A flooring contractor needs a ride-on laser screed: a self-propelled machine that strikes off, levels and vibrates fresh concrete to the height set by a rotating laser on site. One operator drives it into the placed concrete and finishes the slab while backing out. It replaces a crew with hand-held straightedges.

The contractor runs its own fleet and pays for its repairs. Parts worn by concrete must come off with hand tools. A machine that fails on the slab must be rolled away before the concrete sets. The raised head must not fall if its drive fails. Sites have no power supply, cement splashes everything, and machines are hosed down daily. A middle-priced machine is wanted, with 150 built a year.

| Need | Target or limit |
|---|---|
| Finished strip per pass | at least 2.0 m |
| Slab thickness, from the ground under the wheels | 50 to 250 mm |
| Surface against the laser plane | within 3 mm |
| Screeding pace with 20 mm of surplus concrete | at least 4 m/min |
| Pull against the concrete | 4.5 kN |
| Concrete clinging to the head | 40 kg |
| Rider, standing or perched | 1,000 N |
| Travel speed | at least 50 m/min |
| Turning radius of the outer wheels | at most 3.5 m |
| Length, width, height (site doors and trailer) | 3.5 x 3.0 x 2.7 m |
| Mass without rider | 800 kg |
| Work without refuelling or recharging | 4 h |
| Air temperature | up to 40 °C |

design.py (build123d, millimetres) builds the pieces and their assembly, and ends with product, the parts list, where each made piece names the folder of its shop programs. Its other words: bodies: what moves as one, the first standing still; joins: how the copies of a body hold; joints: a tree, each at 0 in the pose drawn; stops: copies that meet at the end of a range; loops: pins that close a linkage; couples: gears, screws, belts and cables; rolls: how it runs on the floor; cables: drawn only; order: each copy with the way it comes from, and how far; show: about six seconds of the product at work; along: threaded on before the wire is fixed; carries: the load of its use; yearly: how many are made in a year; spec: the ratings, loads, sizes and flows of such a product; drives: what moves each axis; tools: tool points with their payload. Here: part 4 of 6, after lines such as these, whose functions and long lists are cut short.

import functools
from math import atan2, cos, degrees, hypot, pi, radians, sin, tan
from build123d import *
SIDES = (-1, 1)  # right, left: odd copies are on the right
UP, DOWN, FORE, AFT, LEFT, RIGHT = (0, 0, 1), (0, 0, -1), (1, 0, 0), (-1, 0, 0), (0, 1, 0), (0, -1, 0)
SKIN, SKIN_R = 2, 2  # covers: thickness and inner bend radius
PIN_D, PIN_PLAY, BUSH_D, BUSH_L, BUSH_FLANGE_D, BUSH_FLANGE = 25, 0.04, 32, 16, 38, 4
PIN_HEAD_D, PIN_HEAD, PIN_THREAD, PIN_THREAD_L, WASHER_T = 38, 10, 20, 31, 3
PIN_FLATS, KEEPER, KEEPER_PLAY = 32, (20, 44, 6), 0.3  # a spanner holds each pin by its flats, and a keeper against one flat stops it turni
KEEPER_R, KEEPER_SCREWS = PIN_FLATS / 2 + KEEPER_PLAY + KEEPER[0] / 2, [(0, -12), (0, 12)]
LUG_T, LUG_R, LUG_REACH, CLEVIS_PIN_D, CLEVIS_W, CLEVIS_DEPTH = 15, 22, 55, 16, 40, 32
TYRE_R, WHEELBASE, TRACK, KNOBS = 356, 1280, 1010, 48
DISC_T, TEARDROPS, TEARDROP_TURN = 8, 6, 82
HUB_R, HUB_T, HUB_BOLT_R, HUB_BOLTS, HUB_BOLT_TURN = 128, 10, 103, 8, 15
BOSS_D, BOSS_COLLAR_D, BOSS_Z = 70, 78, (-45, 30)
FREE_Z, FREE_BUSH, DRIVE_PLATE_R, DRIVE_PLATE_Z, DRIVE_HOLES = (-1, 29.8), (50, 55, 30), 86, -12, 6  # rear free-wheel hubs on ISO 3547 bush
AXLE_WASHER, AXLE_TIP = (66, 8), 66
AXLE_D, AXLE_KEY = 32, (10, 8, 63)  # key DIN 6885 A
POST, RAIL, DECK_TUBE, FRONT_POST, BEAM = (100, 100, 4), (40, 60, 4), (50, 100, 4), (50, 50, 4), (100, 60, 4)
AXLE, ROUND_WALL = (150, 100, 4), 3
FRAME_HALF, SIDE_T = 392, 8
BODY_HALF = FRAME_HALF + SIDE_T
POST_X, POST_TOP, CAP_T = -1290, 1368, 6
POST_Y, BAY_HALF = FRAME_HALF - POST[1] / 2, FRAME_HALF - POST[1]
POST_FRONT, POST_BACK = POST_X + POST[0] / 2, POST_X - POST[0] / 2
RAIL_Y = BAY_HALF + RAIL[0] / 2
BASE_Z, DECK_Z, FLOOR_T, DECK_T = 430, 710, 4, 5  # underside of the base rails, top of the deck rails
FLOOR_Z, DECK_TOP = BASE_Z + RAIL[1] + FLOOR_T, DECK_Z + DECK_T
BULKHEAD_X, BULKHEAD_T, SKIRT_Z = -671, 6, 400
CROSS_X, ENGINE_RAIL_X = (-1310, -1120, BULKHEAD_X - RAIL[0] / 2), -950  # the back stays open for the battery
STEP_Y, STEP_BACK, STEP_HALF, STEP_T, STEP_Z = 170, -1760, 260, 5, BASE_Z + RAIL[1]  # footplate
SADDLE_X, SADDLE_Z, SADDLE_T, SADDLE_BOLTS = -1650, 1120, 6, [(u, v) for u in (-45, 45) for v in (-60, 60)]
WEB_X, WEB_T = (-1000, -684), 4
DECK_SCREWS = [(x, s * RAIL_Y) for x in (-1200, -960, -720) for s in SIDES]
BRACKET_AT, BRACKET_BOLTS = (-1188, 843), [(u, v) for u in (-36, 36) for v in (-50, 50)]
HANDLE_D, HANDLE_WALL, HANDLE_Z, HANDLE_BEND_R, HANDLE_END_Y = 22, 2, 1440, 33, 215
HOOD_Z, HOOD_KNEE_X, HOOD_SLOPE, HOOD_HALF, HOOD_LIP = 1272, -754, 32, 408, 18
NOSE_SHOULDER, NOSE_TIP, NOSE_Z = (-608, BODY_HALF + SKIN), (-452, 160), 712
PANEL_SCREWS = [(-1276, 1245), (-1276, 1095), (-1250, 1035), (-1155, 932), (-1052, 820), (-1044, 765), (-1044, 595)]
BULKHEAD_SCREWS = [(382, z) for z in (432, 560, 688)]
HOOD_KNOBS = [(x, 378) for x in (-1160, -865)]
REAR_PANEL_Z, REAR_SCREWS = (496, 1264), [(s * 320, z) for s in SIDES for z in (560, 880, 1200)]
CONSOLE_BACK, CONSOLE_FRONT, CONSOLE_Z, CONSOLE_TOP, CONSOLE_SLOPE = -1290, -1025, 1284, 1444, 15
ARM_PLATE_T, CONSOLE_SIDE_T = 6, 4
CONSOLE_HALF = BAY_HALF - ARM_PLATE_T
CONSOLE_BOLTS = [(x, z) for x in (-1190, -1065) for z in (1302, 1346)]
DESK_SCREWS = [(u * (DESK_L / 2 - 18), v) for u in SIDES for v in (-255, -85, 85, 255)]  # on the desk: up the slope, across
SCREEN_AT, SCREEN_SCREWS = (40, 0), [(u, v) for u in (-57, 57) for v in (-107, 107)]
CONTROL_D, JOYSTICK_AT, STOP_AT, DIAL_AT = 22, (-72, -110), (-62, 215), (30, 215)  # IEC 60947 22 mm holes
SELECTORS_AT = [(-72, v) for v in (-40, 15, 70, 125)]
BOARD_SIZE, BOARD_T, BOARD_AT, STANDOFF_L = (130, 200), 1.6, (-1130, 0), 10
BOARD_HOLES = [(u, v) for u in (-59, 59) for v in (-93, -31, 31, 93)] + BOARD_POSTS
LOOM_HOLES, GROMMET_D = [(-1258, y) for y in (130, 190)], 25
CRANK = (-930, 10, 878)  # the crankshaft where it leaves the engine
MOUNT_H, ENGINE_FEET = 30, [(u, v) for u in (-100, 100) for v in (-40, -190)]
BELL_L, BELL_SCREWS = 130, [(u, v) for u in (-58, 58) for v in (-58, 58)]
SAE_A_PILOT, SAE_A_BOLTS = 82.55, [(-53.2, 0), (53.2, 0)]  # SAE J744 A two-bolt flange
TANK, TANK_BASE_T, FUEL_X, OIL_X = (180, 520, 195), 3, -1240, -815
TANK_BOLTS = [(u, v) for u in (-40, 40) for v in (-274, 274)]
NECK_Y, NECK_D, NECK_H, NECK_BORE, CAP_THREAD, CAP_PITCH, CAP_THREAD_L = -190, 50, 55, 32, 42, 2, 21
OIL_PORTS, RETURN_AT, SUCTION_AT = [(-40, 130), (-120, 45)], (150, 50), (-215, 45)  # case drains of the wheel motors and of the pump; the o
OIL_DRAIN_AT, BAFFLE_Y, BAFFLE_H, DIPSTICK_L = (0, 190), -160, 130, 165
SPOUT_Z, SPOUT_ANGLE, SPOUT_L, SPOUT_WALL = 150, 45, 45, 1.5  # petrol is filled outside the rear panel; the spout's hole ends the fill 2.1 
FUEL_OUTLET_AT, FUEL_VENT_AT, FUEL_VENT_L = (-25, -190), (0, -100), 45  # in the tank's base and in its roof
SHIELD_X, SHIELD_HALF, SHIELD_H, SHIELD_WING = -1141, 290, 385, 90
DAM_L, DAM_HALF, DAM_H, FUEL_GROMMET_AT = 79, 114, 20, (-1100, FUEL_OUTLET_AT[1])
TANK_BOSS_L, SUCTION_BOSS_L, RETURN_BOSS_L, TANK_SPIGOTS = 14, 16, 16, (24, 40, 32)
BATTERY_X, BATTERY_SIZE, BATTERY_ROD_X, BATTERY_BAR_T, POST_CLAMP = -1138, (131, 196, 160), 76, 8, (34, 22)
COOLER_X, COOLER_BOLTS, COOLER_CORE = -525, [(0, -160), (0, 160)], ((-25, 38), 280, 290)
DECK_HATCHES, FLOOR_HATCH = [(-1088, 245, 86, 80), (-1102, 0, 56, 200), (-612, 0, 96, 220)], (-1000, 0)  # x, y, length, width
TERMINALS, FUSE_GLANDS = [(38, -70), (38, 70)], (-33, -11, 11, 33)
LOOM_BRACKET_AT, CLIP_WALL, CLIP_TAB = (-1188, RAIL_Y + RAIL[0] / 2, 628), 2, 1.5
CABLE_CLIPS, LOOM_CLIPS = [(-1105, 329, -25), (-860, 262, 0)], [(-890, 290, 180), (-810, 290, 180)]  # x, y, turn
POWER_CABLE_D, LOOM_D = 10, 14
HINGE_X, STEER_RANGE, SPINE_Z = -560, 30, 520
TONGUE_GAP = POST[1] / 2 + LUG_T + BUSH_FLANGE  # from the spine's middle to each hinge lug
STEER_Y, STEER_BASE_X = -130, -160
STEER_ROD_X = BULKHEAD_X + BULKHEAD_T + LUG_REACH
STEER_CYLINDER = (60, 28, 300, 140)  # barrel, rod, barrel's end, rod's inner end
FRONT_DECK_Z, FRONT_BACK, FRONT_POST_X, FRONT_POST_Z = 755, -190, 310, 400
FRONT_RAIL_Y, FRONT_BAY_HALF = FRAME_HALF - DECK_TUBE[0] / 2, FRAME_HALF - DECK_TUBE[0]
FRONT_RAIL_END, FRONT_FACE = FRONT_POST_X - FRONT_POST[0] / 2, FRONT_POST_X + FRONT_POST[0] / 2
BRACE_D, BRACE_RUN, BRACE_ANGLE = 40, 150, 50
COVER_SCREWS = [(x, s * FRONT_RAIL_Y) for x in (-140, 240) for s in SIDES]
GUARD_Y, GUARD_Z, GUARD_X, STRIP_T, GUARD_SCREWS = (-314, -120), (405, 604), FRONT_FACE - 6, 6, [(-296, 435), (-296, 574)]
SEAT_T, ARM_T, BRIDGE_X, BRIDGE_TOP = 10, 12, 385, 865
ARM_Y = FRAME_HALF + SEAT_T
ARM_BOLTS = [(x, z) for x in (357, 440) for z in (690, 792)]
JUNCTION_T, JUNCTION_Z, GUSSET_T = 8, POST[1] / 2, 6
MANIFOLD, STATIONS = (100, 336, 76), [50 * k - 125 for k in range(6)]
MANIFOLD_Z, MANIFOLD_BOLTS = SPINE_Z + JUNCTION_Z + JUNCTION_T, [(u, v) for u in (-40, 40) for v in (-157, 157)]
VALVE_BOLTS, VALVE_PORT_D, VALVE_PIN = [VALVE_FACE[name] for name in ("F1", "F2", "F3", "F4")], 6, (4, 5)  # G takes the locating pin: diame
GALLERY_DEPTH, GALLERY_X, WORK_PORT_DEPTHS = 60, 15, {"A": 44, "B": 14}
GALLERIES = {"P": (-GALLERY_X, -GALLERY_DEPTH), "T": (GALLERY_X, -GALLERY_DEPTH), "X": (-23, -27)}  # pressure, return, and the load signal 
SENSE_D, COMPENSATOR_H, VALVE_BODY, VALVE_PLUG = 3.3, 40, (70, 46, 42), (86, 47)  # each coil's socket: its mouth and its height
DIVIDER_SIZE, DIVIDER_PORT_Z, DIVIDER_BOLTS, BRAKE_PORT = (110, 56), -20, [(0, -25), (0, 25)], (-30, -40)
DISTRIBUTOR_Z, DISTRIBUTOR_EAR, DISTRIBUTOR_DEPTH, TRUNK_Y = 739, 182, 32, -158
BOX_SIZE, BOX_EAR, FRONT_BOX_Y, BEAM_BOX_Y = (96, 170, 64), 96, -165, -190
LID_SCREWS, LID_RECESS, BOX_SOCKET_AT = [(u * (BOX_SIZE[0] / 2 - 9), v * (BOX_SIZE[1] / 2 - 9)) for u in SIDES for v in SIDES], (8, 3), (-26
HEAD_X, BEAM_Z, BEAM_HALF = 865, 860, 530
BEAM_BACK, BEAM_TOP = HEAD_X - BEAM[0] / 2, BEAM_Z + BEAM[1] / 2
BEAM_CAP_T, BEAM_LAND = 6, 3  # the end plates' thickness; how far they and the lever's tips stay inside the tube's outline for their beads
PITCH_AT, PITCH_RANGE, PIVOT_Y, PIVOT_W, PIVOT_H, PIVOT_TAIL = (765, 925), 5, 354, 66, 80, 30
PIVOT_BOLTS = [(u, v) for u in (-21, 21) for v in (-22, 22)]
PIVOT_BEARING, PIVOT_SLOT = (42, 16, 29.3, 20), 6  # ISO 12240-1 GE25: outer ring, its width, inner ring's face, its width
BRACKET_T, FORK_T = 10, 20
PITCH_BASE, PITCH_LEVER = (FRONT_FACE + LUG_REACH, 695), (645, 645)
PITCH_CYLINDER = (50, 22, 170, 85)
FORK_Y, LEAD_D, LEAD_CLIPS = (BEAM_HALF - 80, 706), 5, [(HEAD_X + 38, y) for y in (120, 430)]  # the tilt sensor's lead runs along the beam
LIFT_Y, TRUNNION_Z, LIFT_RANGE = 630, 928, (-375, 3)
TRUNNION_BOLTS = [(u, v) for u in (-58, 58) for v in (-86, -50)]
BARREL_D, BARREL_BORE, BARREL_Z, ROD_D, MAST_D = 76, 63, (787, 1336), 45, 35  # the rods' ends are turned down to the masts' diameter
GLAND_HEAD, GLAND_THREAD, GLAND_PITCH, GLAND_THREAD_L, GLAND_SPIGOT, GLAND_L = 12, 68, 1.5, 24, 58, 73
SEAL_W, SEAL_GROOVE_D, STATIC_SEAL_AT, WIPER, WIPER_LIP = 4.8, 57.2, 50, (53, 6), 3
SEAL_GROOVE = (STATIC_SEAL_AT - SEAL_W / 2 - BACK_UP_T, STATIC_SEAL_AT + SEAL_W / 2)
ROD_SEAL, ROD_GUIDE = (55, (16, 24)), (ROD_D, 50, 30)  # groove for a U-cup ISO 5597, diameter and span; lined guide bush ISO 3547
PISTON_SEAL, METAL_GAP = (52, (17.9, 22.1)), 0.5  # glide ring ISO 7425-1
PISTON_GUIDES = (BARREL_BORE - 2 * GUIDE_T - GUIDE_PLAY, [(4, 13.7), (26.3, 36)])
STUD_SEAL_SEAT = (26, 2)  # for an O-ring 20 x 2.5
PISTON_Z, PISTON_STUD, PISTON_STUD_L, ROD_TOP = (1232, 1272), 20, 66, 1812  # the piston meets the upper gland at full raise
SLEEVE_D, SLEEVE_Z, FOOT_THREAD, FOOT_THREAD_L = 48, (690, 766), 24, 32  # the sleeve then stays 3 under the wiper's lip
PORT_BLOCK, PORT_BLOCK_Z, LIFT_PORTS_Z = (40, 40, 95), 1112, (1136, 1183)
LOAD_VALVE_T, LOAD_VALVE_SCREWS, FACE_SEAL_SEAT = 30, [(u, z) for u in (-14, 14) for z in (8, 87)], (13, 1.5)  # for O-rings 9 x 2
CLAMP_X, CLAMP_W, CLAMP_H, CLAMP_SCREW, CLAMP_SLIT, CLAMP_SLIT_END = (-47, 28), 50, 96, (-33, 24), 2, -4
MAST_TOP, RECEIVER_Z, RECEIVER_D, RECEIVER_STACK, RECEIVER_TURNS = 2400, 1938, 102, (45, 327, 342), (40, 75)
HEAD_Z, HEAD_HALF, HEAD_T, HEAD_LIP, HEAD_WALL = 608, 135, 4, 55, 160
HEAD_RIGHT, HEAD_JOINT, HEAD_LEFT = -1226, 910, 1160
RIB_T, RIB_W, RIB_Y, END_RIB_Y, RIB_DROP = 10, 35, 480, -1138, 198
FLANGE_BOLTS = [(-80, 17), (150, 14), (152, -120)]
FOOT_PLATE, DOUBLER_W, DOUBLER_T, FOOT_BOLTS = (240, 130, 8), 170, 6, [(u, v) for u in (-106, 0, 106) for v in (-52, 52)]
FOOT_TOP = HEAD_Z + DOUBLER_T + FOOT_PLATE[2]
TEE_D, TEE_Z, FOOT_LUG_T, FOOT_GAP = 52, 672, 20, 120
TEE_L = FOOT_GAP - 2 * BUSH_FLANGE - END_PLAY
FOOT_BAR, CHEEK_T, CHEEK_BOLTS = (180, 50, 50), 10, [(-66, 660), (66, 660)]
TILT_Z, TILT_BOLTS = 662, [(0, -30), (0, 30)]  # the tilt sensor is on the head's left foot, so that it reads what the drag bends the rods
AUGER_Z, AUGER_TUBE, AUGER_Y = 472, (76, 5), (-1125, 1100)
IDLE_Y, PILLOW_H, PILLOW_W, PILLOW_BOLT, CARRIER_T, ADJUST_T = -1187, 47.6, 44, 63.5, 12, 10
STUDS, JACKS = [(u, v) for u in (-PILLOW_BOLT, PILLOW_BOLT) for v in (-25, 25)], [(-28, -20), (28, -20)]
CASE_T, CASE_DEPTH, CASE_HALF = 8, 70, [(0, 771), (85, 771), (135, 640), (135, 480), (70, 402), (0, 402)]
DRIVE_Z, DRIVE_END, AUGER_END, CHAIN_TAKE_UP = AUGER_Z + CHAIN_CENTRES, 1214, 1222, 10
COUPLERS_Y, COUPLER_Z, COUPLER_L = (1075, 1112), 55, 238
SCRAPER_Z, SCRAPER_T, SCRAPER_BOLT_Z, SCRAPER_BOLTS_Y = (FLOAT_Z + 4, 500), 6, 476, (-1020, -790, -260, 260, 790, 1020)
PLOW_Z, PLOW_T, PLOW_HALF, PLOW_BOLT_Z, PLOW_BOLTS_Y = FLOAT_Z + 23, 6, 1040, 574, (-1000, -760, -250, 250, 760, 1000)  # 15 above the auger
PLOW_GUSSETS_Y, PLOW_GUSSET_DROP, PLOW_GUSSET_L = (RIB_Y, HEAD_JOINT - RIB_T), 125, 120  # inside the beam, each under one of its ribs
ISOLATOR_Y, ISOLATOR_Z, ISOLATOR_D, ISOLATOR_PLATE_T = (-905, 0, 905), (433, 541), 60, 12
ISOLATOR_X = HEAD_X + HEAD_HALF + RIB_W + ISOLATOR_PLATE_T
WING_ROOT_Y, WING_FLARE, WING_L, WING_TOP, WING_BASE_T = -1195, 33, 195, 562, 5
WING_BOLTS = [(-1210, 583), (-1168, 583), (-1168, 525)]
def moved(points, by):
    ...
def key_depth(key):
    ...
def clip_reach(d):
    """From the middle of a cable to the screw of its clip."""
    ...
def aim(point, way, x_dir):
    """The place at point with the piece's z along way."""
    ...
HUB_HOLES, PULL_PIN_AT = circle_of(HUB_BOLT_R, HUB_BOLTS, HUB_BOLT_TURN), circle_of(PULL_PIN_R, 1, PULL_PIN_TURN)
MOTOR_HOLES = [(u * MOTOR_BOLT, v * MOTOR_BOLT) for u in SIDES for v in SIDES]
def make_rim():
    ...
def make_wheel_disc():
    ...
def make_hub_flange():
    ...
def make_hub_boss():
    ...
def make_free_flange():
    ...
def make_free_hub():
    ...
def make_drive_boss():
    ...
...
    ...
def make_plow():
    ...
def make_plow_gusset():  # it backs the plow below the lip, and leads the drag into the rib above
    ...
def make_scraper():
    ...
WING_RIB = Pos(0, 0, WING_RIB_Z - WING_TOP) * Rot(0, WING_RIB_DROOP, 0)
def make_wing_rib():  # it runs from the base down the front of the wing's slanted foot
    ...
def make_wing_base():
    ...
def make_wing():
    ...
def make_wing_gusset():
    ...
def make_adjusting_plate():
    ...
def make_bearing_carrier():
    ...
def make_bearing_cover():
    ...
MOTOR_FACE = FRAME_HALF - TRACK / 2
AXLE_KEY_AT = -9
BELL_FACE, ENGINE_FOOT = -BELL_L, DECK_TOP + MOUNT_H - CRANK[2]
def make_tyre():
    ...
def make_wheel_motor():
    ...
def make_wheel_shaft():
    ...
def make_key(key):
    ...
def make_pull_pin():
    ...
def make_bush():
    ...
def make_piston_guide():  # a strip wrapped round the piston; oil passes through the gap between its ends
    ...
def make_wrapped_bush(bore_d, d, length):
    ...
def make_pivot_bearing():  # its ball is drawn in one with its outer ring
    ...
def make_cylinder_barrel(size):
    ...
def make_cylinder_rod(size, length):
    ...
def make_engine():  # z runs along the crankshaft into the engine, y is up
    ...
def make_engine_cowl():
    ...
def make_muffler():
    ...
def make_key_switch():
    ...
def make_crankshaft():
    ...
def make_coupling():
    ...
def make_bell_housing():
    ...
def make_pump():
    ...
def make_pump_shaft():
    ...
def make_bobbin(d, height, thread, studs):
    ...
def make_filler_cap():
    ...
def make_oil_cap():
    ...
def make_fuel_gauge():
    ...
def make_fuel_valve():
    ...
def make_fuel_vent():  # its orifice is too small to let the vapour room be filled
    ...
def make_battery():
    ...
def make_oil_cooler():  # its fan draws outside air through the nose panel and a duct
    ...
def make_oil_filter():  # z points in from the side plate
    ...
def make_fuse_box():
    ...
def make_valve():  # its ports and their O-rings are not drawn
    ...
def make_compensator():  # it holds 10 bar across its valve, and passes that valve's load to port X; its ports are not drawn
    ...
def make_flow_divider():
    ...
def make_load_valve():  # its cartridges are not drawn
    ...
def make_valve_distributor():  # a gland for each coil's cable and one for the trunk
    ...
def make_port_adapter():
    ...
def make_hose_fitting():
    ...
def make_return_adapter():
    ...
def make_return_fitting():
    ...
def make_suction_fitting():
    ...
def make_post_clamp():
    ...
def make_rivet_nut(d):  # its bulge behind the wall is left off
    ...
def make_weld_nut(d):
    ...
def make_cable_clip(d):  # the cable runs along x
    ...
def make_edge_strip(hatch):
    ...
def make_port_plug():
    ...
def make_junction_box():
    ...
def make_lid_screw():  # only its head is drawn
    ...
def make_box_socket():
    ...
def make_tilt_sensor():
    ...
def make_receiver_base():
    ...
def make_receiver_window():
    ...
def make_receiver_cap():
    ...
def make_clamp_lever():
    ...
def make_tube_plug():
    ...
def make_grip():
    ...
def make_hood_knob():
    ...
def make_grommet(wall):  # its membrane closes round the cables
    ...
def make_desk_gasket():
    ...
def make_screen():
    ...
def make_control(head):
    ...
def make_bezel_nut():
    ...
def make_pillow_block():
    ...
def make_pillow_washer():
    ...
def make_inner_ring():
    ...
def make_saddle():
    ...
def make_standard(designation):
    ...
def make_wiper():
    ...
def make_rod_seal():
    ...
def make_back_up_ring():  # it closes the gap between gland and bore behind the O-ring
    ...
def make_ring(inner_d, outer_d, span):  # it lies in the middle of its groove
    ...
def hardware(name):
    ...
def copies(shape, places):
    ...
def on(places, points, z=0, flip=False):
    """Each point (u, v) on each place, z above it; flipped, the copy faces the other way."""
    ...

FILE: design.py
def lifted(places, z, flip=False):
    return on(places, [(0, 0)], z, flip)


def pair(x, y, z):
    return [Pos(x, s * y, z) for s in SIDES]


def turned_pair(x, y, z):
    """The left copy is the right one turned about."""
    return [Pos(x, s * y, z) * Rot(0, 0, 180 * (s > 0)) for s in SIDES]


def outward(points, y, way=1):
    """Places for points (x, z) on both sides, facing out (or in)."""
    return [aim((x, s * y, z), (0, s * way, 0), FORE) for s in SIDES for x, z in points]


def forward(points, x, way=1):
    return [aim((x, y, z), (way, 0, 0), LEFT) for y, z in points]


HERE = [Pos()]
WHEEL_NAMES = ["rear right wheel", "rear left wheel", "front right wheel", "front left wheel"]
AXLES = [(x, s) for x in (-WHEELBASE, 0) for s in SIDES]
WHEELS = [aim((x, s * TRACK / 2, TYRE_R), (0, s, 0), (s if x == 0 else -s, 0, 0)) for x, s in AXLES]
MOTORS = [aim((x, s * TRACK / 2, TYRE_R), (0, s, 0), (s, 0, 0)) for x, s in AXLES]  # alike on each side, so that a series pair turns one way
TANKS = [Pos(FUEL_X, 0, DECK_TOP), Pos(OIL_X, 0, FLOOR_Z) * Rot(0, 0, 180)]
*DRAIN_BOSSES, RETURN_BOSS, SUCTION_BOSS = [TANKS[1] * aim((TANK[0] / 2, y, z), FORE, UP) for y, z in (*OIL_PORTS, RETURN_AT, SUCTION_AT)]
FUEL_OUTLET, OIL_DRAIN = [tank * aim((*at, 0), DOWN, FORE) for tank, at in zip(TANKS, (FUEL_OUTLET_AT, OIL_DRAIN_AT))]
VENT_BOSS = TANKS[0] * Pos(*FUEL_VENT_AT, TANK[2])
FUEL_VALVE, FUEL_VENT = lifted([FUEL_OUTLET, VENT_BOSS], TANK_BOSS_L)
SPOUT = TANKS[0] * Pos(-TANK[0] / 2, 0, SPOUT_Z) * Rot(0, SPOUT_ANGLE - 90, 0)
LOOM_BRACKET = aim(LOOM_BRACKET_AT, LEFT, AFT)
NECKS = [*on(TANKS, [(0, NECK_Y)], TANK[2]), SPOUT * Pos(0, 0, SPOUT_L)]  # fuel gauge, oil, petrol
ENGINE = aim(CRANK, RIGHT, FORE)
PUMP = ENGINE * Pos(0, 0, BELL_FACE)
FILTER, FUSES = [aim((BRACKET_AT[0], s * FRAME_HALF, BRACKET_AT[1]), (0, -s, 0), (s, 0, 0)) for s in SIDES]
BATTERY, COOLER = Pos(BATTERY_X, 0, FLOOR_Z), Pos(COOLER_X, 0, DECK_TOP)
BATTERY_RODS = [(s * BATTERY_ROD_X, 0) for s in SIDES]
KNOB_PLACES, BULKHEAD_PLACES = [(x, s * y) for s in SIDES for x, y in HOOD_KNOBS], [(s * y, z) for s in SIDES for y, z in BULKHEAD_SCREWS]
BOARD = Pos(*BOARD_AT, CONSOLE_Z)
LOW_RAIL_Z, HIGH_RAIL_Z = BASE_Z + RAIL[1] / 2, DECK_Z - RAIL[1] / 2
STEER_L, PITCH_WAY = STEER_BASE_X - STEER_ROD_X, Vector(PITCH_LEVER[0] - PITCH_BASE[0], 0, PITCH_LEVER[1] - PITCH_BASE[1])
STEER_RAM, PITCH_RAM = aim((STEER_BASE_X, STEER_Y, SPINE_Z), AFT, UP), aim((PITCH_BASE[0], 0, PITCH_BASE[1]), PITCH_WAY, LEFT)
CLEVIS_PINS = [ram * aim((CLEVIS_W / 2, 0, z), AFT, LEFT) for ram, length in ((STEER_RAM, STEER_L), (PITCH_RAM, PITCH_WAY.length)) for z in (0, length)]
KING_PIN = aim((HINGE_X, 0, SPINE_Z - TONGUE_GAP - LUG_T + KING_GRIP), DOWN, FORE)
FOOT_PIN = aim((HEAD_X - FOOT_GRIP / 2, -LIFT_Y, TEE_Z), FORE, DOWN)
KEEPERS = on([KING_PIN, FOOT_PIN], [(-KEEPER_R, 0)], 0, True)
PITCH_PINS = outward([PITCH_AT], ARM_Y)
PIN_SEATS = [KING_PIN * Pos(0, 0, KING_GRIP), *lifted(PITCH_PINS, ARM_T), FOOT_PIN * Pos(0, 0, FOOT_GRIP)]
MANIFOLD_TOP, DIVIDER = Pos(0, 0, MANIFOLD_Z + MANIFOLD[2]), Pos(0, 0, SPINE_Z - JUNCTION_Z - JUNCTION_T)
COMPENSATORS = on([MANIFOLD_TOP], at_stations((0, 0)))  # steering, right lift, travel, pitch, left lift, auger
VALVES = lifted(COMPENSATORS, COMPENSATOR_H)
WORK_PORTS = [station * aim((MANIFOLD[0] / 2, 0, -depth), FORE, LEFT) for station in COMPENSATORS for depth in WORK_PORT_DEPTHS.values()]
GALLERY_ENDS = {(name, s): MANIFOLD_TOP * aim((x, s * MANIFOLD[1] / 2, z), (0, s, 0), UP) for name, (x, z) in GALLERIES.items() for s in SIDES}
DISTRIBUTOR = Pos(FRONT_BACK + DECK_TUBE[0], 0, DISTRIBUTOR_Z)
BOXES = [Pos(BRIDGE_X, FRONT_BOX_Y, BRIDGE_TOP), Pos(HEAD_X, BEAM_BOX_Y, BEAM_TOP)]
TILT = aim((HEAD_X, LIFT_Y + FOOT_BAR[1] / 2 + CHEEK_T, TILT_Z), LEFT, DOWN)
LEAD_CLAMPS = [*[Pos(x, y, BEAM_TOP) * Rot(0, 0, -90) for x, y in LEAD_CLIPS], aim((BEAM_BACK - FORK_T / 2 - clip_reach(LEAD_D), FORK_Y[1], BEAM_Z), LEFT, DOWN)]
LIFTS = turned_pair(HEAD_X, LIFT_Y, 0)
TRUNNIONS = [aim((HEAD_X + k * (BEAM[0] / 2 + FORK_T), s * LIFT_Y, TRUNNION_Z), (k, 0, 0), (0, k, 0)) for s in SIDES for k in SIDES]
GLANDS = [lift * end for lift in LIFTS for end in (Pos(0, 0, BARREL_Z[0] - GLAND_HEAD), Pos(0, 0, BARREL_Z[1] + GLAND_HEAD) * Rot(180, 0, 0))]
LIFT_PORTS = [lift * aim((0, BLOCK_FACE + LOAD_VALVE_T, z), LEFT, FORE) for lift in LIFTS for z in LIFT_PORTS_Z]
PISTONS = lifted(LIFTS, PISTON_Z[0])
TEE = aim((HEAD_X, -LIFT_Y, TEE_Z), FORE, LEFT)
CLAMPS = [Pos(HEAD_X, s * LIFT_Y, ROD_TOP) * Rot(180 * (s > 0), 0, 0) for s in SIDES]
RECEIVERS = [place * Rot(0, 0, turn) for place, turn in zip(pair(HEAD_X, LIFT_Y, RECEIVER_Z), RECEIVER_TURNS)]
HEAD = Pos(HEAD_X, 0, HEAD_Z)
PLOW_PLACES, SADDLE = [(y, PLOW_BOLT_Z) for y in PLOW_BOLTS_Y], Pos(SADDLE_X, 0, SADDLE_Z)
SCRAPER_PLACES, ISOLATOR_PLACES = [(y, SCRAPER_BOLT_Z) for y in SCRAPER_BOLTS_Y], [(y, z) for y in ISOLATOR_Y for z in ISOLATOR_Z]
WING = Pos(HEAD_FRONT + WING_BASE_T, WING_ROOT_Y, WING_TOP)
ADJUSTER, CARRIER = Pos(HEAD_X, IDLE_Y, HEAD_Z), Pos(HEAD_X, IDLE_Y, AUGER_Z + PILLOW_H)
PILLOW, AUGER = aim((HEAD_X, IDLE_Y, AUGER_Z), RIGHT, FORE), aim((HEAD_X, 0, AUGER_Z), LEFT, FORE)
DRIVE = aim((HEAD_X, 0, DRIVE_Z), LEFT, FORE)
COUPLERS = [Pos(HEAD_X, y, DRIVE_Z + COUPLER_Z) for y in COUPLERS_Y]
CASE_Y = HEAD_LEFT + CASE_T
DUST_CAPS = [aim((915, 1122, 714), FORE, UP), aim((1012, 1105, 595), (1, 1, 0), UP)]
BUSHES = [*[aim((HINGE_X, 0, SPINE_Z + s * (TONGUE_GAP - BUSH_FLANGE)), (0, 0, s), FORE) for s in SIDES],
          *lifted(TRUNNIONS, 0, True), TEE * Pos(0, 0, -TEE_L / 2) * Rot(180, 0, 0), TEE * Pos(0, 0, TEE_L / 2)]
FITTINGS = [*lifted(DRAIN_BOSSES, TANK_BOSS_L), *WORK_PORTS, GALLERY_ENDS["P", -1], GALLERY_ENDS["X", -1], *LIFT_PORTS]
RETURNS = [GALLERY_ENDS["T", 1], RETURN_BOSS * Pos(0, 0, RETURN_BOSS_L)]

if __name__ == "__main__":
    assembly = Compound(children=[
        *copies(make_rear_post(), pair(POST_X, POST_Y, BASE_Z)),  # Rear post
        *copies(make_post_cap(), pair(POST_X, POST_Y, POST_TOP)),  # Post cap
        *copies(make_handle(), turned_pair(POST_X, POST_Y, POST_TOP)),  # Handle
        *copies(make_grip(), outward([(POST_X, HANDLE_Z)], HANDLE_END_Y)),  # Grip
        *copies(make_side_plate(), pair(-WHEELBASE, FRAME_HALF + SIDE_T / 2, TYRE_R)),  # Side plate
        *copies(make_motor_yoke(), [Pos(-WHEELBASE, s * FRAME_HALF, BASE_Z) * Rot(0, 0, 180 * (s < 0)) for s in SIDES]),  # Motor yoke
        *copies(make_base_rail(), pair(POST_FRONT, RAIL_Y, LOW_RAIL_Z)),  # Base rail
        *copies(make_deck_rail(), pair(POST_FRONT, RAIL_Y, HIGH_RAIL_Z)),  # Deck rail
        *copies(make_cross_rail(), [*[Pos(x, 0, LOW_RAIL_Z) for x in CROSS_X], *[Pos(x, 0, HIGH_RAIL_Z) for x in (ENGINE_RAIL_X, CROSS_X[2])], Pos(CROSS_X[0], 0, HOOD_Z - 38)]),  # Cross rail
        *copies(make_hinge_strut(), [Pos(CROSS_X[2], y, BASE_Z + RAIL[1]) for y in (STEER_Y, 0)]),  # Hinge strut
        *copies(make_side_web(), pair(WEB_X[0], RAIL_Y + (RAIL[0] + WEB_T) / 2, BASE_Z)),  # Side web
        LOOM_BRACKET * make_loom_bracket(),  # Loom bracket-1
        *copies(make_step_arm(), pair(STEP_BACK, STEP_Y, LOW_RAIL_Z)),  # Step arm
        Pos(STEP_TUBE_X, 0, LOW_RAIL_Z) * make_step_tube(),  # Step tube-1
        Pos(FOOTPLATE_X, 0, STEP_Z) * make_footplate(),  # Footplate-1
        Pos(STEP_TUBE_X, 0, STEP_Z) * make_saddle_post(),  # Saddle post-1
        SADDLE * make_saddle_plate(),  # Saddle plate-1
        *copies(make_saddle_gusset(), pair(SADDLE_X, (RAIL[1] + SADDLE_T) / 2, SADDLE_Z)),  # Saddle gusset
        SADDLE * make_saddle(),  # Saddle-1
        *copies(hardware("Saddle screw"), on([SADDLE], SADDLE_BOLTS, -SADDLE_T, True)),  # Saddle screw
        Pos(OIL_X, 0, FLOOR_Z - FLOOR_T) * make_floor(),  # Floor-1
        Pos(BULKHEAD_X, 0, SPINE_Z) * make_bulkhead(),  # Bulkhead-1
        Pos(BULKHEAD_X + BULKHEAD_T, 0, SPINE_Z) * make_hinge_pad(),  # Hinge pad-1
        *copies(make_hinge_lug(), [Pos(HINGE_X, 0, SPINE_Z - TONGUE_GAP - LUG_T + z) for z in (0, KING_GRIP - LUG_T)]),  # Hinge lug
        *copies(make_cylinder_lug(), [Pos(STEER_ROD_X, STEER_Y, SPINE_Z), Pos(PITCH_BASE[0], 0, PITCH_BASE[1]) * Rot(90, 0, 0)]),  # Cylinder lug
        *copies(make_console_arm(), pair(CONSOLE_FRONT, BAY_HALF - ARM_PLATE_T / 2, CONSOLE_Z)),  # Console arm
        Pos(CRANK[0], 0, DECK_Z) * make_engine_deck(),  # Engine deck-1
        Pos(SHIELD_X, 0, DECK_TOP) * make_heat_shield(),  # Heat shield-1
        Pos(SHIELD_X, 0, DECK_TOP) * make_hatch_dam(),  # Hatch dam-1
        Pos(*FUEL_GROMMET_AT, DECK_Z) * make_grommet(DECK_T),  # Deck grommet-1
        *copies(hardware("Deck screw"), on(HERE, DECK_SCREWS, DECK_TOP)),  # Deck screw
        *copies(make_rivet_nut(8), on(HERE, DECK_SCREWS, DECK_Z)),  # Deck rivet nut
        *copies(make_rivet_nut(6), forward(REAR_SCREWS, POST_BACK, -1) + on(HERE, COVER_SCREWS, FRONT_DECK_Z)),  # Cover rivet nut
        *copies(make_weld_nut(8), on(TANKS[1:], TANK_BOLTS, -FLOOR_T, True) + on(HERE, DECK_NUTS, DECK_Z, True) + outward(CONSOLE_BOLTS, TUB_HALF, -1)),  # Weld nut
        Pos(*DECK_HATCHES[0][:2], DECK_Z) * make_edge_strip(DECK_HATCHES[0]),  # Pump hatch strip-1
        Pos(*DECK_HATCHES[1][:2], DECK_Z) * make_edge_strip(DECK_HATCHES[1]),  # Battery hatch strip-1
        Pos(*DECK_HATCHES[2][:2], DECK_Z) * make_edge_strip(DECK_HATCHES[2]),  # Hinge hatch strip-1
        *copies(make_cable_clip(POWER_CABLE_D), [Pos(x, y, DECK_TOP) * Rot(0, 0, turn) for x, y, turn in CABLE_CLIPS]),  # Cable clip
        *copies(make_cable_clip(LOOM_D), [Pos(x, y, DECK_TOP) * Rot(0, 0, turn) for x, y, turn in LOOM_CLIPS]),  # Loom clip
        *copies(hardware("Clip screw"), on(HERE, CLIP_SCREWS, DECK_TOP + CLIP_TAB)),  # Clip screw

        TANKS[0] * make_tank_base(),  # Tank base-1
        TANKS[1] * make_oil_tank_base(),  # Oil tank base-1
        TANKS[1] * Pos(0, BAFFLE_Y, TANK_BASE_T) * make_tank_baffle(),  # Tank baffle-1
        TANKS[0] * make_tank_shell(),  # Tank shell-1
        TANKS[1] * make_oil_tank_shell(),  # Oil tank shell-1
        TANKS[1] * Pos((TANK[0] - SKIN) / 2, 0) * make_oil_tank_front(),  # Oil tank front-1
        SUCTION_BOSS * make_suction_boss(),  # Suction boss-1
        SUCTION_BOSS * Pos(0, 0, SUCTION_BOSS_L) * make_suction_fitting(),  # Suction fitting-1
        RETURN_BOSS * make_return_boss(),  # Return boss-1
        RETURN_BOSS * Pos(0, 0, -SKIN) * Rot(180, 0, 0) * make_diffuser(),  # Diffuser-1
        TANKS[0] * Pos((SKIN - TANK[0]) / 2, 0) * make_fuel_tank_back(),  # Fuel tank back-1
        *copies(make_tank_back(), [TANKS[1] * Pos((SKIN - TANK[0]) / 2, 0), TANKS[0] * Pos((TANK[0] - SKIN) / 2, 0)]),  # Tank back
        SPOUT * make_fuel_spout(),  # Fuel spout-1
        *copies(make_filler_neck(), NECKS),  # Filler neck
        *copies(make_tank_boss(), [FUEL_OUTLET, *DRAIN_BOSSES, VENT_BOSS, OIL_DRAIN]),  # Tank boss
        NECKS[0] * Pos(0, 0, NECK_H) * make_fuel_gauge(),  # Fuel gauge-1
        NECKS[1] * Pos(0, 0, NECK_H) * make_oil_cap(),  # Oil cap-1
        NECKS[2] * Pos(0, 0, NECK_H) * make_filler_cap(),  # Filler cap-1
        FUEL_VALVE * make_fuel_valve(),  # Fuel valve-1
        FUEL_VENT * make_fuel_vent(),  # Fuel vent-1
        *copies(hardware("Tank screw"), on(TANKS, TANK_BOLTS, TANK_BASE_T)),  # Tank screw
        BATTERY * make_battery_tray(),  # Battery tray-1
        BATTERY * make_battery(),  # Battery-1
        BATTERY * Pos(0, 0, BATTERY_SIZE[2]) * make_battery_bar(),  # Battery bar-1
        *copies(hardware("Battery rod"), on([BATTERY], BATTERY_RODS, BATTERY_SIZE[2] + BATTERY_BAR_T - 1)),  # Battery rod
        *copies(hardware("Battery nut"), on([BATTERY], BATTERY_RODS, -FLOOR_T, True)),  # Battery nut
        BATTERY * Pos(*TERMINALS[0], BATTERY_SIZE[2]) * make_post_clamp(),  # Post clamp-1
        BATTERY * Pos(*TERMINALS[1], BATTERY_SIZE[2]) * make_post_clamp(),  # Post fuse-1
        *copies(make_bobbin(44, MOUNT_H, 8, (20, 26)), on(HERE, moved(ENGINE_FEET, CRANK), DECK_TOP)),  # Engine mount
        *copies(hardware("Engine nut"), on(HERE, moved(ENGINE_FEET, CRANK), DECK_TOP + MOUNT_H + 15)),  # Engine nut
        ENGINE * make_engine(),  # Engine-1
        ENGINE * make_engine_cowl(),  # Engine cowl-1
        ENGINE * make_muffler(),  # Muffler-1
        ENGINE * Pos(0, -25, 322) * make_key_switch(),  # Key switch-1
        ENGINE * make_crankshaft(),  # Crankshaft-1
        ENGINE * make_coupling(),  # Coupling-1
        ENGINE * make_bell_housing(),  # Bell housing-1
        *copies(hardware("Bell screw"), on([ENGINE], BELL_SCREWS, -12, True)),  # Bell screw
        PUMP * make_pump(),  # Pump-1
        PUMP * make_pump_shaft(),  # Pump shaft-1
        *copies(hardware("Pump screw"), on([PUMP], SAE_A_BOLTS, -14, True)),  # Pump screw
        COOLER * make_oil_cooler(),  # Oil cooler-1
        *copies(hardware("Cooler screw"), on([COOLER], COOLER_BOLTS, 4)),  # Cooler screw
        FILTER * make_oil_filter(),  # Oil filter-1
        FUSES * make_fuse_box(),  # Fuse box-1
        *copies(hardware("Bracket screw"), outward(moved(BRACKET_BOLTS, BRACKET_AT), BODY_HALF)),  # Bracket screw

        Pos(NOSE_SHOULDER[0], -NOSE_SHOULDER[1], NOSE_Z) * make_right_panel(),  # Right panel-1
        Pos(*NOSE_SHOULDER, NOSE_Z) * make_left_panel(),  # Left panel-1
        Pos(NOSE_TIP[0], 0, NOSE_Z) * make_nose_panel(),  # Nose panel-1
        *copies(hardware("Panel nut"), on(HERE, KNOB_PLACES, SHELF_Z - SKIN, True) + forward(BULKHEAD_PLACES, BULKHEAD_X - SKIN, -1)),  # Panel nut
        *copies(hardware("Panel screw"), outward(PANEL_SCREWS, BODY_HALF + SKIN)),  # Panel screw
        *copies(hardware("Bulkhead screw"), forward(BULKHEAD_PLACES, BULKHEAD_X + BULKHEAD_T)),  # Bulkhead screw
        Pos(HOOD_KNEE_X, 0, HOOD_Z) * make_hood_lid(),  # Hood lid-1
        *copies(make_hood_knob(), on(HERE, KNOB_PLACES, HOOD_Z)),  # Hood knob
        Pos(POST_BACK - SKIN, 0, REAR_PANEL_Z[0]) * make_rear_panel(),  # Rear panel-1
        *copies(hardware("Rear screw"), forward(REAR_SCREWS, POST_BACK - SKIN, -1)),  # Rear screw

        Pos(CONSOLE_X, 0, CONSOLE_Z) * make_console_tub(),  # Console tub-1
        *copies(make_console_side(), pair(CONSOLE_X, CONSOLE_HALF - CONSOLE_SIDE_T / 2, CONSOLE_Z)),  # Console side
        *copies(hardware("Console screw"), outward(CONSOLE_BOLTS, BAY_HALF)),  # Console screw
        *copies(hardware("Desk nut"), on([TUB_RIM], DESK_SCREWS, -SKIN, True)),  # Desk nut
        *copies(hardware("Standoff"), on([BOARD], BOARD_HOLES)),  # Standoff
        BOARD * Pos(0, 0, STANDOFF_L) * make_controller_board(),  # Controller board-1
        *copies(hardware("Board screw"), on([BOARD], BOARD_HOLES, STANDOFF_L + BOARD_T)),  # Board screw
        *copies(make_grommet(SKIN), [*on(HERE, LOOM_HOLES, CONSOLE_Z), LOOM_BRACKET]),  # Grommet
        TUB_RIM * make_desk_gasket(),  # Desk gasket-1
        DESK * make_console_desk(),  # Console desk-1
        *copies(hardware("Desk screw"), on([DESK], DESK_SCREWS, SKIN)),  # Desk screw
        DESK * Pos(*SCREEN_AT, SKIN) * make_screen(),  # Screen-1
        *copies(hardware("Screen screw"), on([DESK], moved(SCREEN_SCREWS, SCREEN_AT), 0, True)),  # Screen screw
        DESK * Pos(*JOYSTICK_AT, SKIN) * make_control([(34, 6), (22, 14), (9, 28), (20, 44)]),  # Joystick-1
        DESK * Pos(*STOP_AT, SKIN) * make_control([(30, 8), (18, 18), (40, 28)]),  # Stop button-1
        DESK * Pos(*DIAL_AT, SKIN) * make_control([(32, 4), (24, 20)]),  # Speed dial-1
        *copies(make_control([(30, 9), (14, 24)]), on([DESK], SELECTORS_AT, SKIN)),  # Selector
        *copies(make_bezel_nut(), on([DESK], CONTROLS_AT, 0, True)),  # Bezel nut

        *copies(make_wheel_motor(), MOTORS),  # Wheel motor
        *copies(make_wheel_shaft(), WHEELS),  # Wheel shaft

        *copies(hardware("Motor bolt"), on(MOTORS, MOTOR_HOLES, MOTOR_FACE + SIDE_T)),  # Motor bolt
        *copies(hardware("Motor nut"), on(MOTORS, MOTOR_HOLES, MOTOR_FACE - 18, True)),  # Motor nut
        *copies(make_key(AXLE_KEY), on(WHEELS, [(AXLE_D / 2 - key_depth(AXLE_KEY), 0)], AXLE_KEY_AT)),  # Axle key
        *copies(make_hub_boss(), WHEELS[2:]),  # Hub boss
        *copies(make_hub_flange(), lifted(WHEELS[2:], DISC_T)),  # Hub flange
        *copies(make_drive_boss(), WHEELS[:2]),  # Drive boss
        *copies(make_drive_plate(), lifted(WHEELS[:2], DRIVE_PLATE_Z)),  # Drive plate
        *copies(make_free_hub(), WHEELS[:2]),  # Free hub
        *copies(make_free_flange(), lifted(WHEELS[:2], DISC_T)),  # Free flange
        *copies(make_wrapped_bush(*FREE_BUSH), lifted(WHEELS[:2], (sum(FREE_Z) - FREE_BUSH[2]) / 2)),  # Hub bush
        *copies(make_wheel_disc(), WHEELS),  # Wheel disc
        *copies(make_rim(), WHEELS),  # Rim
        *copies(make_tyre(), WHEELS),  # Tyre
        *copies(hardware("Hub bolt"), on(WHEELS, HUB_HOLES, DISC_T + HUB_T)),  # Hub bolt
        *copies(hardware("Hub nut"), on(WHEELS, HUB_HOLES, 0, True)),  # Hub nut
        *copies(make_pull_pin(), on(WHEELS[:2], PULL_PIN_AT, DISC_T + HUB_T)),  # Pull pin
        *copies(make_axle_washer(), lifted(WHEELS, BOSS_Z[1])),  # Axle washer
        *copies(hardware("Axle nut"), lifted(WHEELS, BOSS_Z[1] + AXLE_WASHER[1])),  # Axle nut

        *copies(make_front_rail(), pair(FRONT_BACK, FRONT_RAIL_Y, FRONT_RAIL_Z)),  # Front rail
        *copies(make_front_cross_tube(), [Pos(FRONT_BACK + DECK_TUBE[0] / 2, 0, FRONT_RAIL_Z), Pos(FRONT_POST_X, 0, FRONT_RAIL_Z) * Rot(0, 0, 180)]),  # Front cross tube
        *copies(make_front_post(), pair(FRONT_POST_X, FRONT_RAIL_Y, FRONT_POST_Z)),  # Front post
        *copies(make_brace(), [place * Rot(0, 90 + BRACE_ANGLE, 0) * Rot(0, 0, 180) for place in pair(BRACE_TOP[0], FRONT_RAIL_Y, BRACE_TOP[1])]),  # Brace
        *copies(make_splash_plate(), pair(FRONT_POST_X, FRONT_BAY_HALF - 1.5, FRONT_DECK_Z)),  # Splash plate
        Pos(GUARD_X, *GUARD_SCREWS[0]) * make_guard_strip(),  # Guard strip-1
        Pos(GUARD_X, *GUARD_SCREWS[0]) * make_front_guard(),  # Front guard-1
        *copies(make_motor_plate(), pair(0, FRAME_HALF + SIDE_T / 2, TYRE_R)),  # Motor plate
        Pos(0, 0, SPINE_Z) * make_axle_tube(),  # Axle tube-1
        *copies(make_axle_gusset(), [Pos(k * (AXLE[0] + GUSSET_T) / 2, s * FRAME_HALF, SPINE_Z) * Rot(0, 0, 180 * (s < 0)) for s in SIDES for k in SIDES]),  # Axle gusset
        Pos(SPINE_BACK, 0, SPINE_Z) * make_spine(),  # Spine-1
        Pos(SPINE_BACK, 0, SPINE_Z) * make_spine_cap(),  # Spine cap-1
        *copies(make_junction_plate(), [DIVIDER, Pos(0, 0, SPINE_Z + JUNCTION_Z)]),  # Junction plate
        *copies(make_hinge_tongue(), [Pos(HINGE_X, 0, SPINE_Z + z) for z in (-POST[1] / 2 - LUG_T, POST[1] / 2)]),  # Hinge tongue
        Pos(STEER_BASE_X, STEER_Y, SPINE_Z) * make_steering_bracket(),  # Steering bracket-1
        Pos(-AXLE[0] / 2, STEER_Y, SPINE_Z) * make_anchor_pad(),  # Anchor pad-1
        Pos(FRONT_FACE, 0, FRONT_RAIL_Z) * make_pitch_pad(),  # Pitch pad-1
        *copies(make_arm_seat(), pair(ARM_BOLTS[0][0], FRAME_HALF + SEAT_T / 2, ARM_BOLTS[0][1])),  # Arm seat
        Pos(BRIDGE_X, 0, BRIDGE_TOP - BRIDGE[1] / 2) * make_bridge(),  # Bridge-1
        *copies(make_support_arm(), pair(PITCH_AT[0], ARM_Y + ARM_T / 2, PITCH_AT[1])),  # Support arm
        *copies(hardware("Arm bolt"), outward(ARM_BOLTS, ARM_Y + ARM_T)),  # Arm bolt
        *copies(hardware("Arm nut"), outward(ARM_BOLTS, FRAME_HALF, -1)),  # Arm nut
        Pos(0, 0, FRONT_DECK_Z) * make_deck_cover(),  # Deck cover-1
        *copies(hardware("Cover screw"), on(HERE, COVER_SCREWS, FRONT_DECK_Z + SKIN)),  # Cover screw
        *copies(hardware("Guard screw"), forward(GUARD_SCREWS, GUARD_X + SKIN)),  # Guard screw
        MANIFOLD_TOP * make_manifold(),  # Manifold-1
        *copies(hardware("Manifold screw"), on([MANIFOLD_TOP], MANIFOLD_BOLTS)),  # Manifold screw
        *copies(make_compensator(), COMPENSATORS),  # Compensator
        *copies(make_valve(), VALVES[:2] + VALVES[3:5]),  # Valve
        VALVES[2] * make_valve(),  # Travel valve-1
        VALVES[5] * make_valve(),  # Auger valve-1
        *copies(hardware("Valve screw"), on(VALVES, VALVE_BOLTS, VALVE_BODY[2])),  # Valve screw
        *copies(make_port_adapter(), FITTINGS),  # Port adapter
        *copies(make_hose_fitting(), FITTINGS),  # Hose fitting
        *copies(make_return_adapter(), RETURNS),  # Return adapter
        *copies(make_return_fitting(), RETURNS),  # Return fitting
        *copies(make_port_plug(), [GALLERY_ENDS["T", -1], GALLERY_ENDS["P", 1], GALLERY_ENDS["X", 1], OIL_DRAIN * Pos(0, 0, TANK_BOSS_L)]),  # Port plug
        DIVIDER * make_flow_divider(),  # Flow divider-1
        *copies(hardware("Divider screw"), on([DIVIDER], DIVIDER_BOLTS, -DIVIDER_SIZE[1], True)),  # Divider screw
        DISTRIBUTOR * make_valve_distributor(),  # Valve distributor-1
        *copies(make_junction_box(), BOXES),  # Junction box
        *copies(make_lid_screw(), on(BOXES, LID_SCREWS, BOX_SIZE[2] - LID_RECESS[1])),  # Lid screw
        *copies(make_box_socket(), [box * aim((BOX_SOCKET_AT[0], 1.5 - BOX_SIZE[1] / 2, BOX_SOCKET_AT[1]), RIGHT, FORE) for box in BOXES]),  # Box socket
        TILT * make_tilt_sensor(),  # Tilt sensor-1
        *copies(make_cable_clip(LEAD_D), LEAD_CLAMPS),  # Lead clip
        *copies(hardware("Clip screw"), on(LEAD_CLAMPS, [(0, -clip_reach(LEAD_D))], CLIP_TAB)),  # Clip screw
        *copies(hardware("Box screw"), on(BOXES, [(0, s * BOX_EAR) for s in SIDES], 3) + on([TILT], TILT_BOLTS, 4)),  # Box screw
        *copies(hardware("Box screw"), [DISTRIBUTOR * aim((3, s * DISTRIBUTOR_EAR, 0), FORE, LEFT) for s in SIDES]),  # Box screw

        *copies(make_bush(), BUSHES),  # Bush
        KING_PIN * make_king_pin(),  # King pin-1
        *copies(make_pitch_pin(), PITCH_PINS),  # Pitch pin
        FOOT_PIN * make_foot_pin(),  # Foot pin-1
        *copies(hardware("Pin washer"), PIN_SEATS),  # Pin washer
        *copies(hardware("Pin nut"), lifted(PIN_SEATS, WASHER_T)),  # Pin nut
        *copies(make_pin_keeper(), KEEPERS),  # Pin keeper
        *copies(hardware("Keeper screw"), on(KEEPERS, KEEPER_SCREWS, KEEPER[2])),  # Keeper screw
        STEER_RAM * make_cylinder_barrel(STEER_CYLINDER),  # Steering barrel-1
        STEER_RAM * make_cylinder_rod(STEER_CYLINDER, STEER_L),  # Steering rod-1
        PITCH_RAM * make_cylinder_barrel(PITCH_CYLINDER),  # Pitch barrel-1
        PITCH_RAM * make_cylinder_rod(PITCH_CYLINDER, PITCH_WAY.length),  # Pitch rod-1
        *copies(make_clevis_pin(), CLEVIS_PINS),  # Clevis pin
        *copies(hardware("Pin clip"), lifted(CLEVIS_PINS, CLIP_GROOVE[1][0])),  # Pin clip

        Pos(HEAD_X, 0, BEAM_Z) * make_cross_beam(),  # Cross beam-1
        *copies(make_beam_cap(), pair(HEAD_X, BEAM_HALF - BEAM_CAP_T / 2, BEAM_Z)),  # Beam cap
        *copies(make_fork_bar(), [Pos(HEAD_X + k * (BEAM[0] + FORK_T) / 2, s * LIFT_Y, BEAM_Z) * Rot(0, 0, 180 * (s < 0)) for s in SIDES for k in SIDES]),  # Fork bar
        *copies(make_pivot_plate(), pair(BEAM_BACK, PIVOT_Y, PITCH_AT[1])),  # Pivot plate
        *copies(make_pivot_gusset(), pair(BEAM_BACK, PIVOT_Y, BEAM_TOP)),  # Pivot gusset
        Pos(PITCH_LEVER[0], 0, PITCH_LEVER[1]) * make_pitch_lever(),  # Pitch lever-1
        *copies(make_pivot_block(), [Pos(PITCH_AT[0], s * PIVOT_Y, PITCH_AT[1]) * Rot(180 * (s < 0), 0, 0) for s in SIDES]),  # Pivot block
        *copies(make_pivot_bearing(), outward([PITCH_AT], PIVOT_Y + (PIVOT_W - PIVOT_BEARING[1]) / 2)),  # Pivot bearing
        *copies(hardware("Pivot screw"), forward([p for s in SIDES for p in moved(PIVOT_BOLTS, (s * PIVOT_Y, PITCH_AT[1]))], BEAM_BACK)),  # Pivot screw
        *copies(make_trunnion_plate(), TRUNNIONS),  # Trunnion plate
        *copies(make_trunnion_cap(), TRUNNIONS),  # Trunnion cap
        *copies(hardware("Trunnion bolt"), on(TRUNNIONS, TRUNNION_BOLTS, BRACKET_T)),  # Trunnion bolt

        *copies(make_barrel(), lifted(LIFTS, BARREL_Z[0])),  # Barrel
        *copies(make_trunnion_block(), [lift * aim((0, 0, TRUNNION_Z), FORE, LEFT) for lift in LIFTS]),  # Trunnion block
        *copies(make_port_block(), lifted(LIFTS, PORT_BLOCK_Z)),  # Port block
        *copies(make_load_valve(), lifted(LIFTS, PORT_BLOCK_Z)),  # Load valve
        *copies(hardware("Face seal"), lifted(LIFT_PORTS, FACE_SEAL_SEAT[1] / 2 - LOAD_VALVE_T)),  # Face seal
        *copies(hardware("Load valve screw"), [lift * aim((u, BLOCK_FACE + LOAD_VALVE_T, PORT_BLOCK_Z + z), LEFT, FORE) for lift in LIFTS for u, z in LOAD_VALVE_SCREWS]),  # Load valve screw
        *copies(make_lower_pipe(), lifted(LIFTS, FEEDS_Z[0])),  # Lower pipe
        *copies(make_upper_pipe(), lifted(LIFTS, FEEDS_Z[1])),  # Upper pipe
        *copies(make_gland(), GLANDS),  # Gland
        *copies(hardware("Gland seal"), lifted(GLANDS, STATIC_SEAL_AT)),  # Gland seal
        *copies(make_back_up_ring(), lifted(GLANDS, SEAL_GROOVE[0])),  # Back-up ring
        *copies(make_rod_seal(), GLANDS),  # Rod seal
        *copies(make_wrapped_bush(*ROD_GUIDE), lifted(GLANDS, GUIDE_FLOOR)),  # Rod guide
        *copies(make_wiper(), GLANDS),  # Wiper
        *copies(make_piston(), PISTONS),  # Piston
        *copies(make_ring(PISTON_SEAL[0], BARREL_BORE + 1.2, PISTON_SEAL[1]), lifted(PISTONS, PISTON_L / 2)),  # Piston seal
        *copies(make_piston_guide(), [piston * Pos(0, 0, sum(span) / 2) for piston in PISTONS for span in PISTON_GUIDES[1]]),  # Piston guide
        *copies(hardware("Stud seal"), lifted(LIFTS, PISTON_Z[0] + STUD_SEAL_SEAT[1] / 2)),  # Stud seal
        *copies(make_lower_rod(), lifted(LIFTS, SLEEVE_Z[1])),  # Lower rod
        *copies(make_upper_rod(), lifted(LIFTS, PISTON_Z[1])),  # Upper rod
        *copies(make_foot_sleeve(), lifted(LIFTS, SLEEVE_Z[0])),  # Foot sleeve
        TEE * make_foot_tee(),  # Foot tee-1
        Pos(HEAD_X, LIFT_Y, SLEEVE_Z[0]) * make_foot_bar(),  # Foot bar-1
        *copies(make_foot_plate(), pair(HEAD_X, LIFT_Y, FOOT_TOP)),  # Foot plate
        *copies(make_foot_lug(), [Pos(HEAD_X + k * (FOOT_GAP + FOOT_LUG_T) / 2, -LIFT_Y, TEE_Z) for k in SIDES]),  # Foot lug
        *copies(make_foot_gusset(), [Pos(HEAD_X + k * (FOOT_GAP / 2 + FOOT_LUG_T), -LIFT_Y, FOOT_TOP) * Rot(0, 0, 90 - 90 * k) for k in SIDES]),  # Foot gusset
        *copies(make_foot_cheek(), [Pos(HEAD_X, LIFT_Y + k * (FOOT_BAR[1] + CHEEK_T) / 2, FOOT_TOP) for k in SIDES]),  # Foot cheek
        *copies(hardware("Cheek bolt"), [aim((HEAD_X + x, LIFT_Y - FOOT_BAR[1] / 2 - CHEEK_T, z), RIGHT, FORE) for x, z in CHEEK_BOLTS]),  # Cheek bolt
        *copies(hardware("Cheek nut"), [aim((HEAD_X + x, LIFT_Y + FOOT_BAR[1] / 2 + CHEEK_T, z), LEFT, FORE) for x, z in CHEEK_BOLTS]),  # Cheek nut
        *copies(hardware("Foot screw"), on(pair(HEAD_X, LIFT_Y, FOOT_TOP), FOOT_BOLTS)),  # Foot screw
        *copies(make_weld_nut(10), on(pair(HEAD_X, LIFT_Y, HEAD_Z), FOOT_BOLTS, -HEAD_T, True)),  # Foot nut
        *copies(make_mast_clamp(), CLAMPS),  # Mast clamp
        *copies(hardware("Clamp screw"), [clamp * aim((CLAMP_SCREW[0], -CLAMP_W / 2, s * CLAMP_SCREW[1]), RIGHT, FORE) for s, clamp in zip(SIDES, CLAMPS)]),  # Clamp screw
        *copies(make_clamp_lever(), [clamp * aim((CLAMP_SCREW[0], -CLAMP_W / 2, -s * CLAMP_SCREW[1]), RIGHT, (s * 0.3, 0, 1)) for s, clamp in zip(SIDES, CLAMPS)]),  # Clamp lever
        *copies(make_mast(), pair(HEAD_X, LIFT_Y, ROD_TOP)),  # Mast
        *copies(make_tube_plug(), pair(HEAD_X, LIFT_Y, MAST_TOP)),  # Mast plug
        *copies(make_receiver_base(), RECEIVERS),  # Receiver base
        *copies(make_receiver_window(), RECEIVERS),  # Receiver window
        *copies(make_receiver_cap(), RECEIVERS),  # Receiver cap
        *copies(make_clamp_lever(), [place * aim((MAST_D / 2 + 40, 0, RECEIVER_STACK[0] / 2), FORE, (0, -s, -0.1 - s * 0.3)) for s, place in zip(SIDES, RECEIVERS)]),  # Clamp lever

        HEAD * make_centre_section(),  # Centre section-1
        HEAD * Pos(0, (HEAD_RIGHT - HEAD_JOINT) / 2) * make_right_section(),  # Right section-1
        HEAD * Pos(0, (HEAD_LEFT + HEAD_JOINT) / 2) * make_left_section(),  # Left section-1
        HEAD * Pos(0, HEAD_RIGHT - HEAD_T / 2) * make_end_cap(),  # End cap-1
        *copies(make_head_flange(), [place for y in (RIB_Y, HEAD_JOINT - RIB_T / 2, HEAD_JOINT + RIB_T / 2) for place in pair(HEAD_X, y, HEAD_Z)]),  # Head flange
        HEAD * Pos(0, END_RIB_Y) * make_end_rib(),  # End rib-1
        HEAD * make_middle_doubler(),  # Middle doubler-1
        HEAD * make_isolator_web(),  # Isolator web-1
        *copies(hardware("Flange screw"), outward(moved(FLANGE_BOLTS, (HEAD_X, HEAD_Z)), HEAD_JOINT + RIB_T)),  # Flange screw
        *copies(hardware("Flange nut"), outward(moved(FLANGE_BOLTS, (HEAD_X, HEAD_Z)), HEAD_JOINT - RIB_T, -1)),  # Flange nut
        *copies(make_isolator_plate(), [Pos(ISOLATOR_X, y, HEAD_Z) for y in ISOLATOR_Y]),  # Isolator plate
        *copies(make_foot_doubler(), pair(HEAD_X, LIFT_Y, HEAD_Z)),  # Foot doubler
        *copies(make_plow_gusset(), [place for y in PLOW_GUSSETS_Y for place in pair(HEAD_X, y, HEAD_Z)]),  # Plow gusset
        HEAD * Pos(-HEAD_HALF, 0) * make_plow(),  # Plow-1
        HEAD * Pos(HEAD_HALF - HEAD_T, 0) * make_scraper(),  # Scraper-1
        WING * make_wing_base(),  # Wing base-1
        WING * Rot(0, 0, WING_FLARE) * make_wing(),  # Wing-1
        WING * make_wing_gusset(),  # Wing gusset-1
        WING * WING_RIB * make_wing_rib(),  # Wing rib-1
        *copies(hardware("Blade bolt"), forward(SCRAPER_PLACES, HEAD_FRONT - HEAD_T - SCRAPER_T, -1) + forward(WING_BOLTS, HEAD_FRONT - HEAD_T, -1)),  # Blade bolt
        *copies(hardware("Blade nut"), forward(SCRAPER_PLACES, HEAD_FRONT) + forward(WING_BOLTS, HEAD_FRONT + WING_BASE_T)),  # Blade nut
        *copies(hardware("Blade bolt"), forward(PLOW_PLACES, HEAD_X - HEAD_HALF - PLOW_T, -1)),  # Blade bolt
        *copies(hardware("Blade nut"), forward(PLOW_PLACES, HEAD_X - HEAD_HALF + HEAD_T)),  # Blade nut
        ADJUSTER * make_adjusting_plate(),  # Adjusting plate-1
        CARRIER * make_bearing_carrier(),  # Bearing carrier-1
        *copies(hardware("Stud"), on([CARRIER], STUDS, 111)),  # Stud
        *copies(hardware("Stud nut"), on([ADJUSTER], STUDS, -HEAD_T, True)),  # Stud nut
        *copies(hardware("Dome nut"), on([ADJUSTER], STUDS, ADJUST_T)),  # Dome nut
        *copies(make_standard("ISO4762 M10x110"), on([CARRIER], JACKS, CARRIER_T + 110)),  # Jack screw
        *copies(hardware("Jack nut"), on([ADJUSTER], JACKS, ADJUST_T)),  # Jack nut
        PILLOW * make_pillow_block(),  # Pillow block-1
        PILLOW * make_inner_ring(),  # Pillow ring-1
        *copies(hardware("Pillow bolt"), on([CARRIER], [(s * PILLOW_BOLT, 0) for s in SIDES], -23, True)),  # Pillow bolt
        *copies(make_pillow_washer(), on([CARRIER], [(s * PILLOW_BOLT, 0) for s in SIDES], -18, True)),  # Pillow washer
        PILLOW * Pos(0, 0, PILLOW_W / 2) * make_bearing_cover(),  # Bearing cover-1
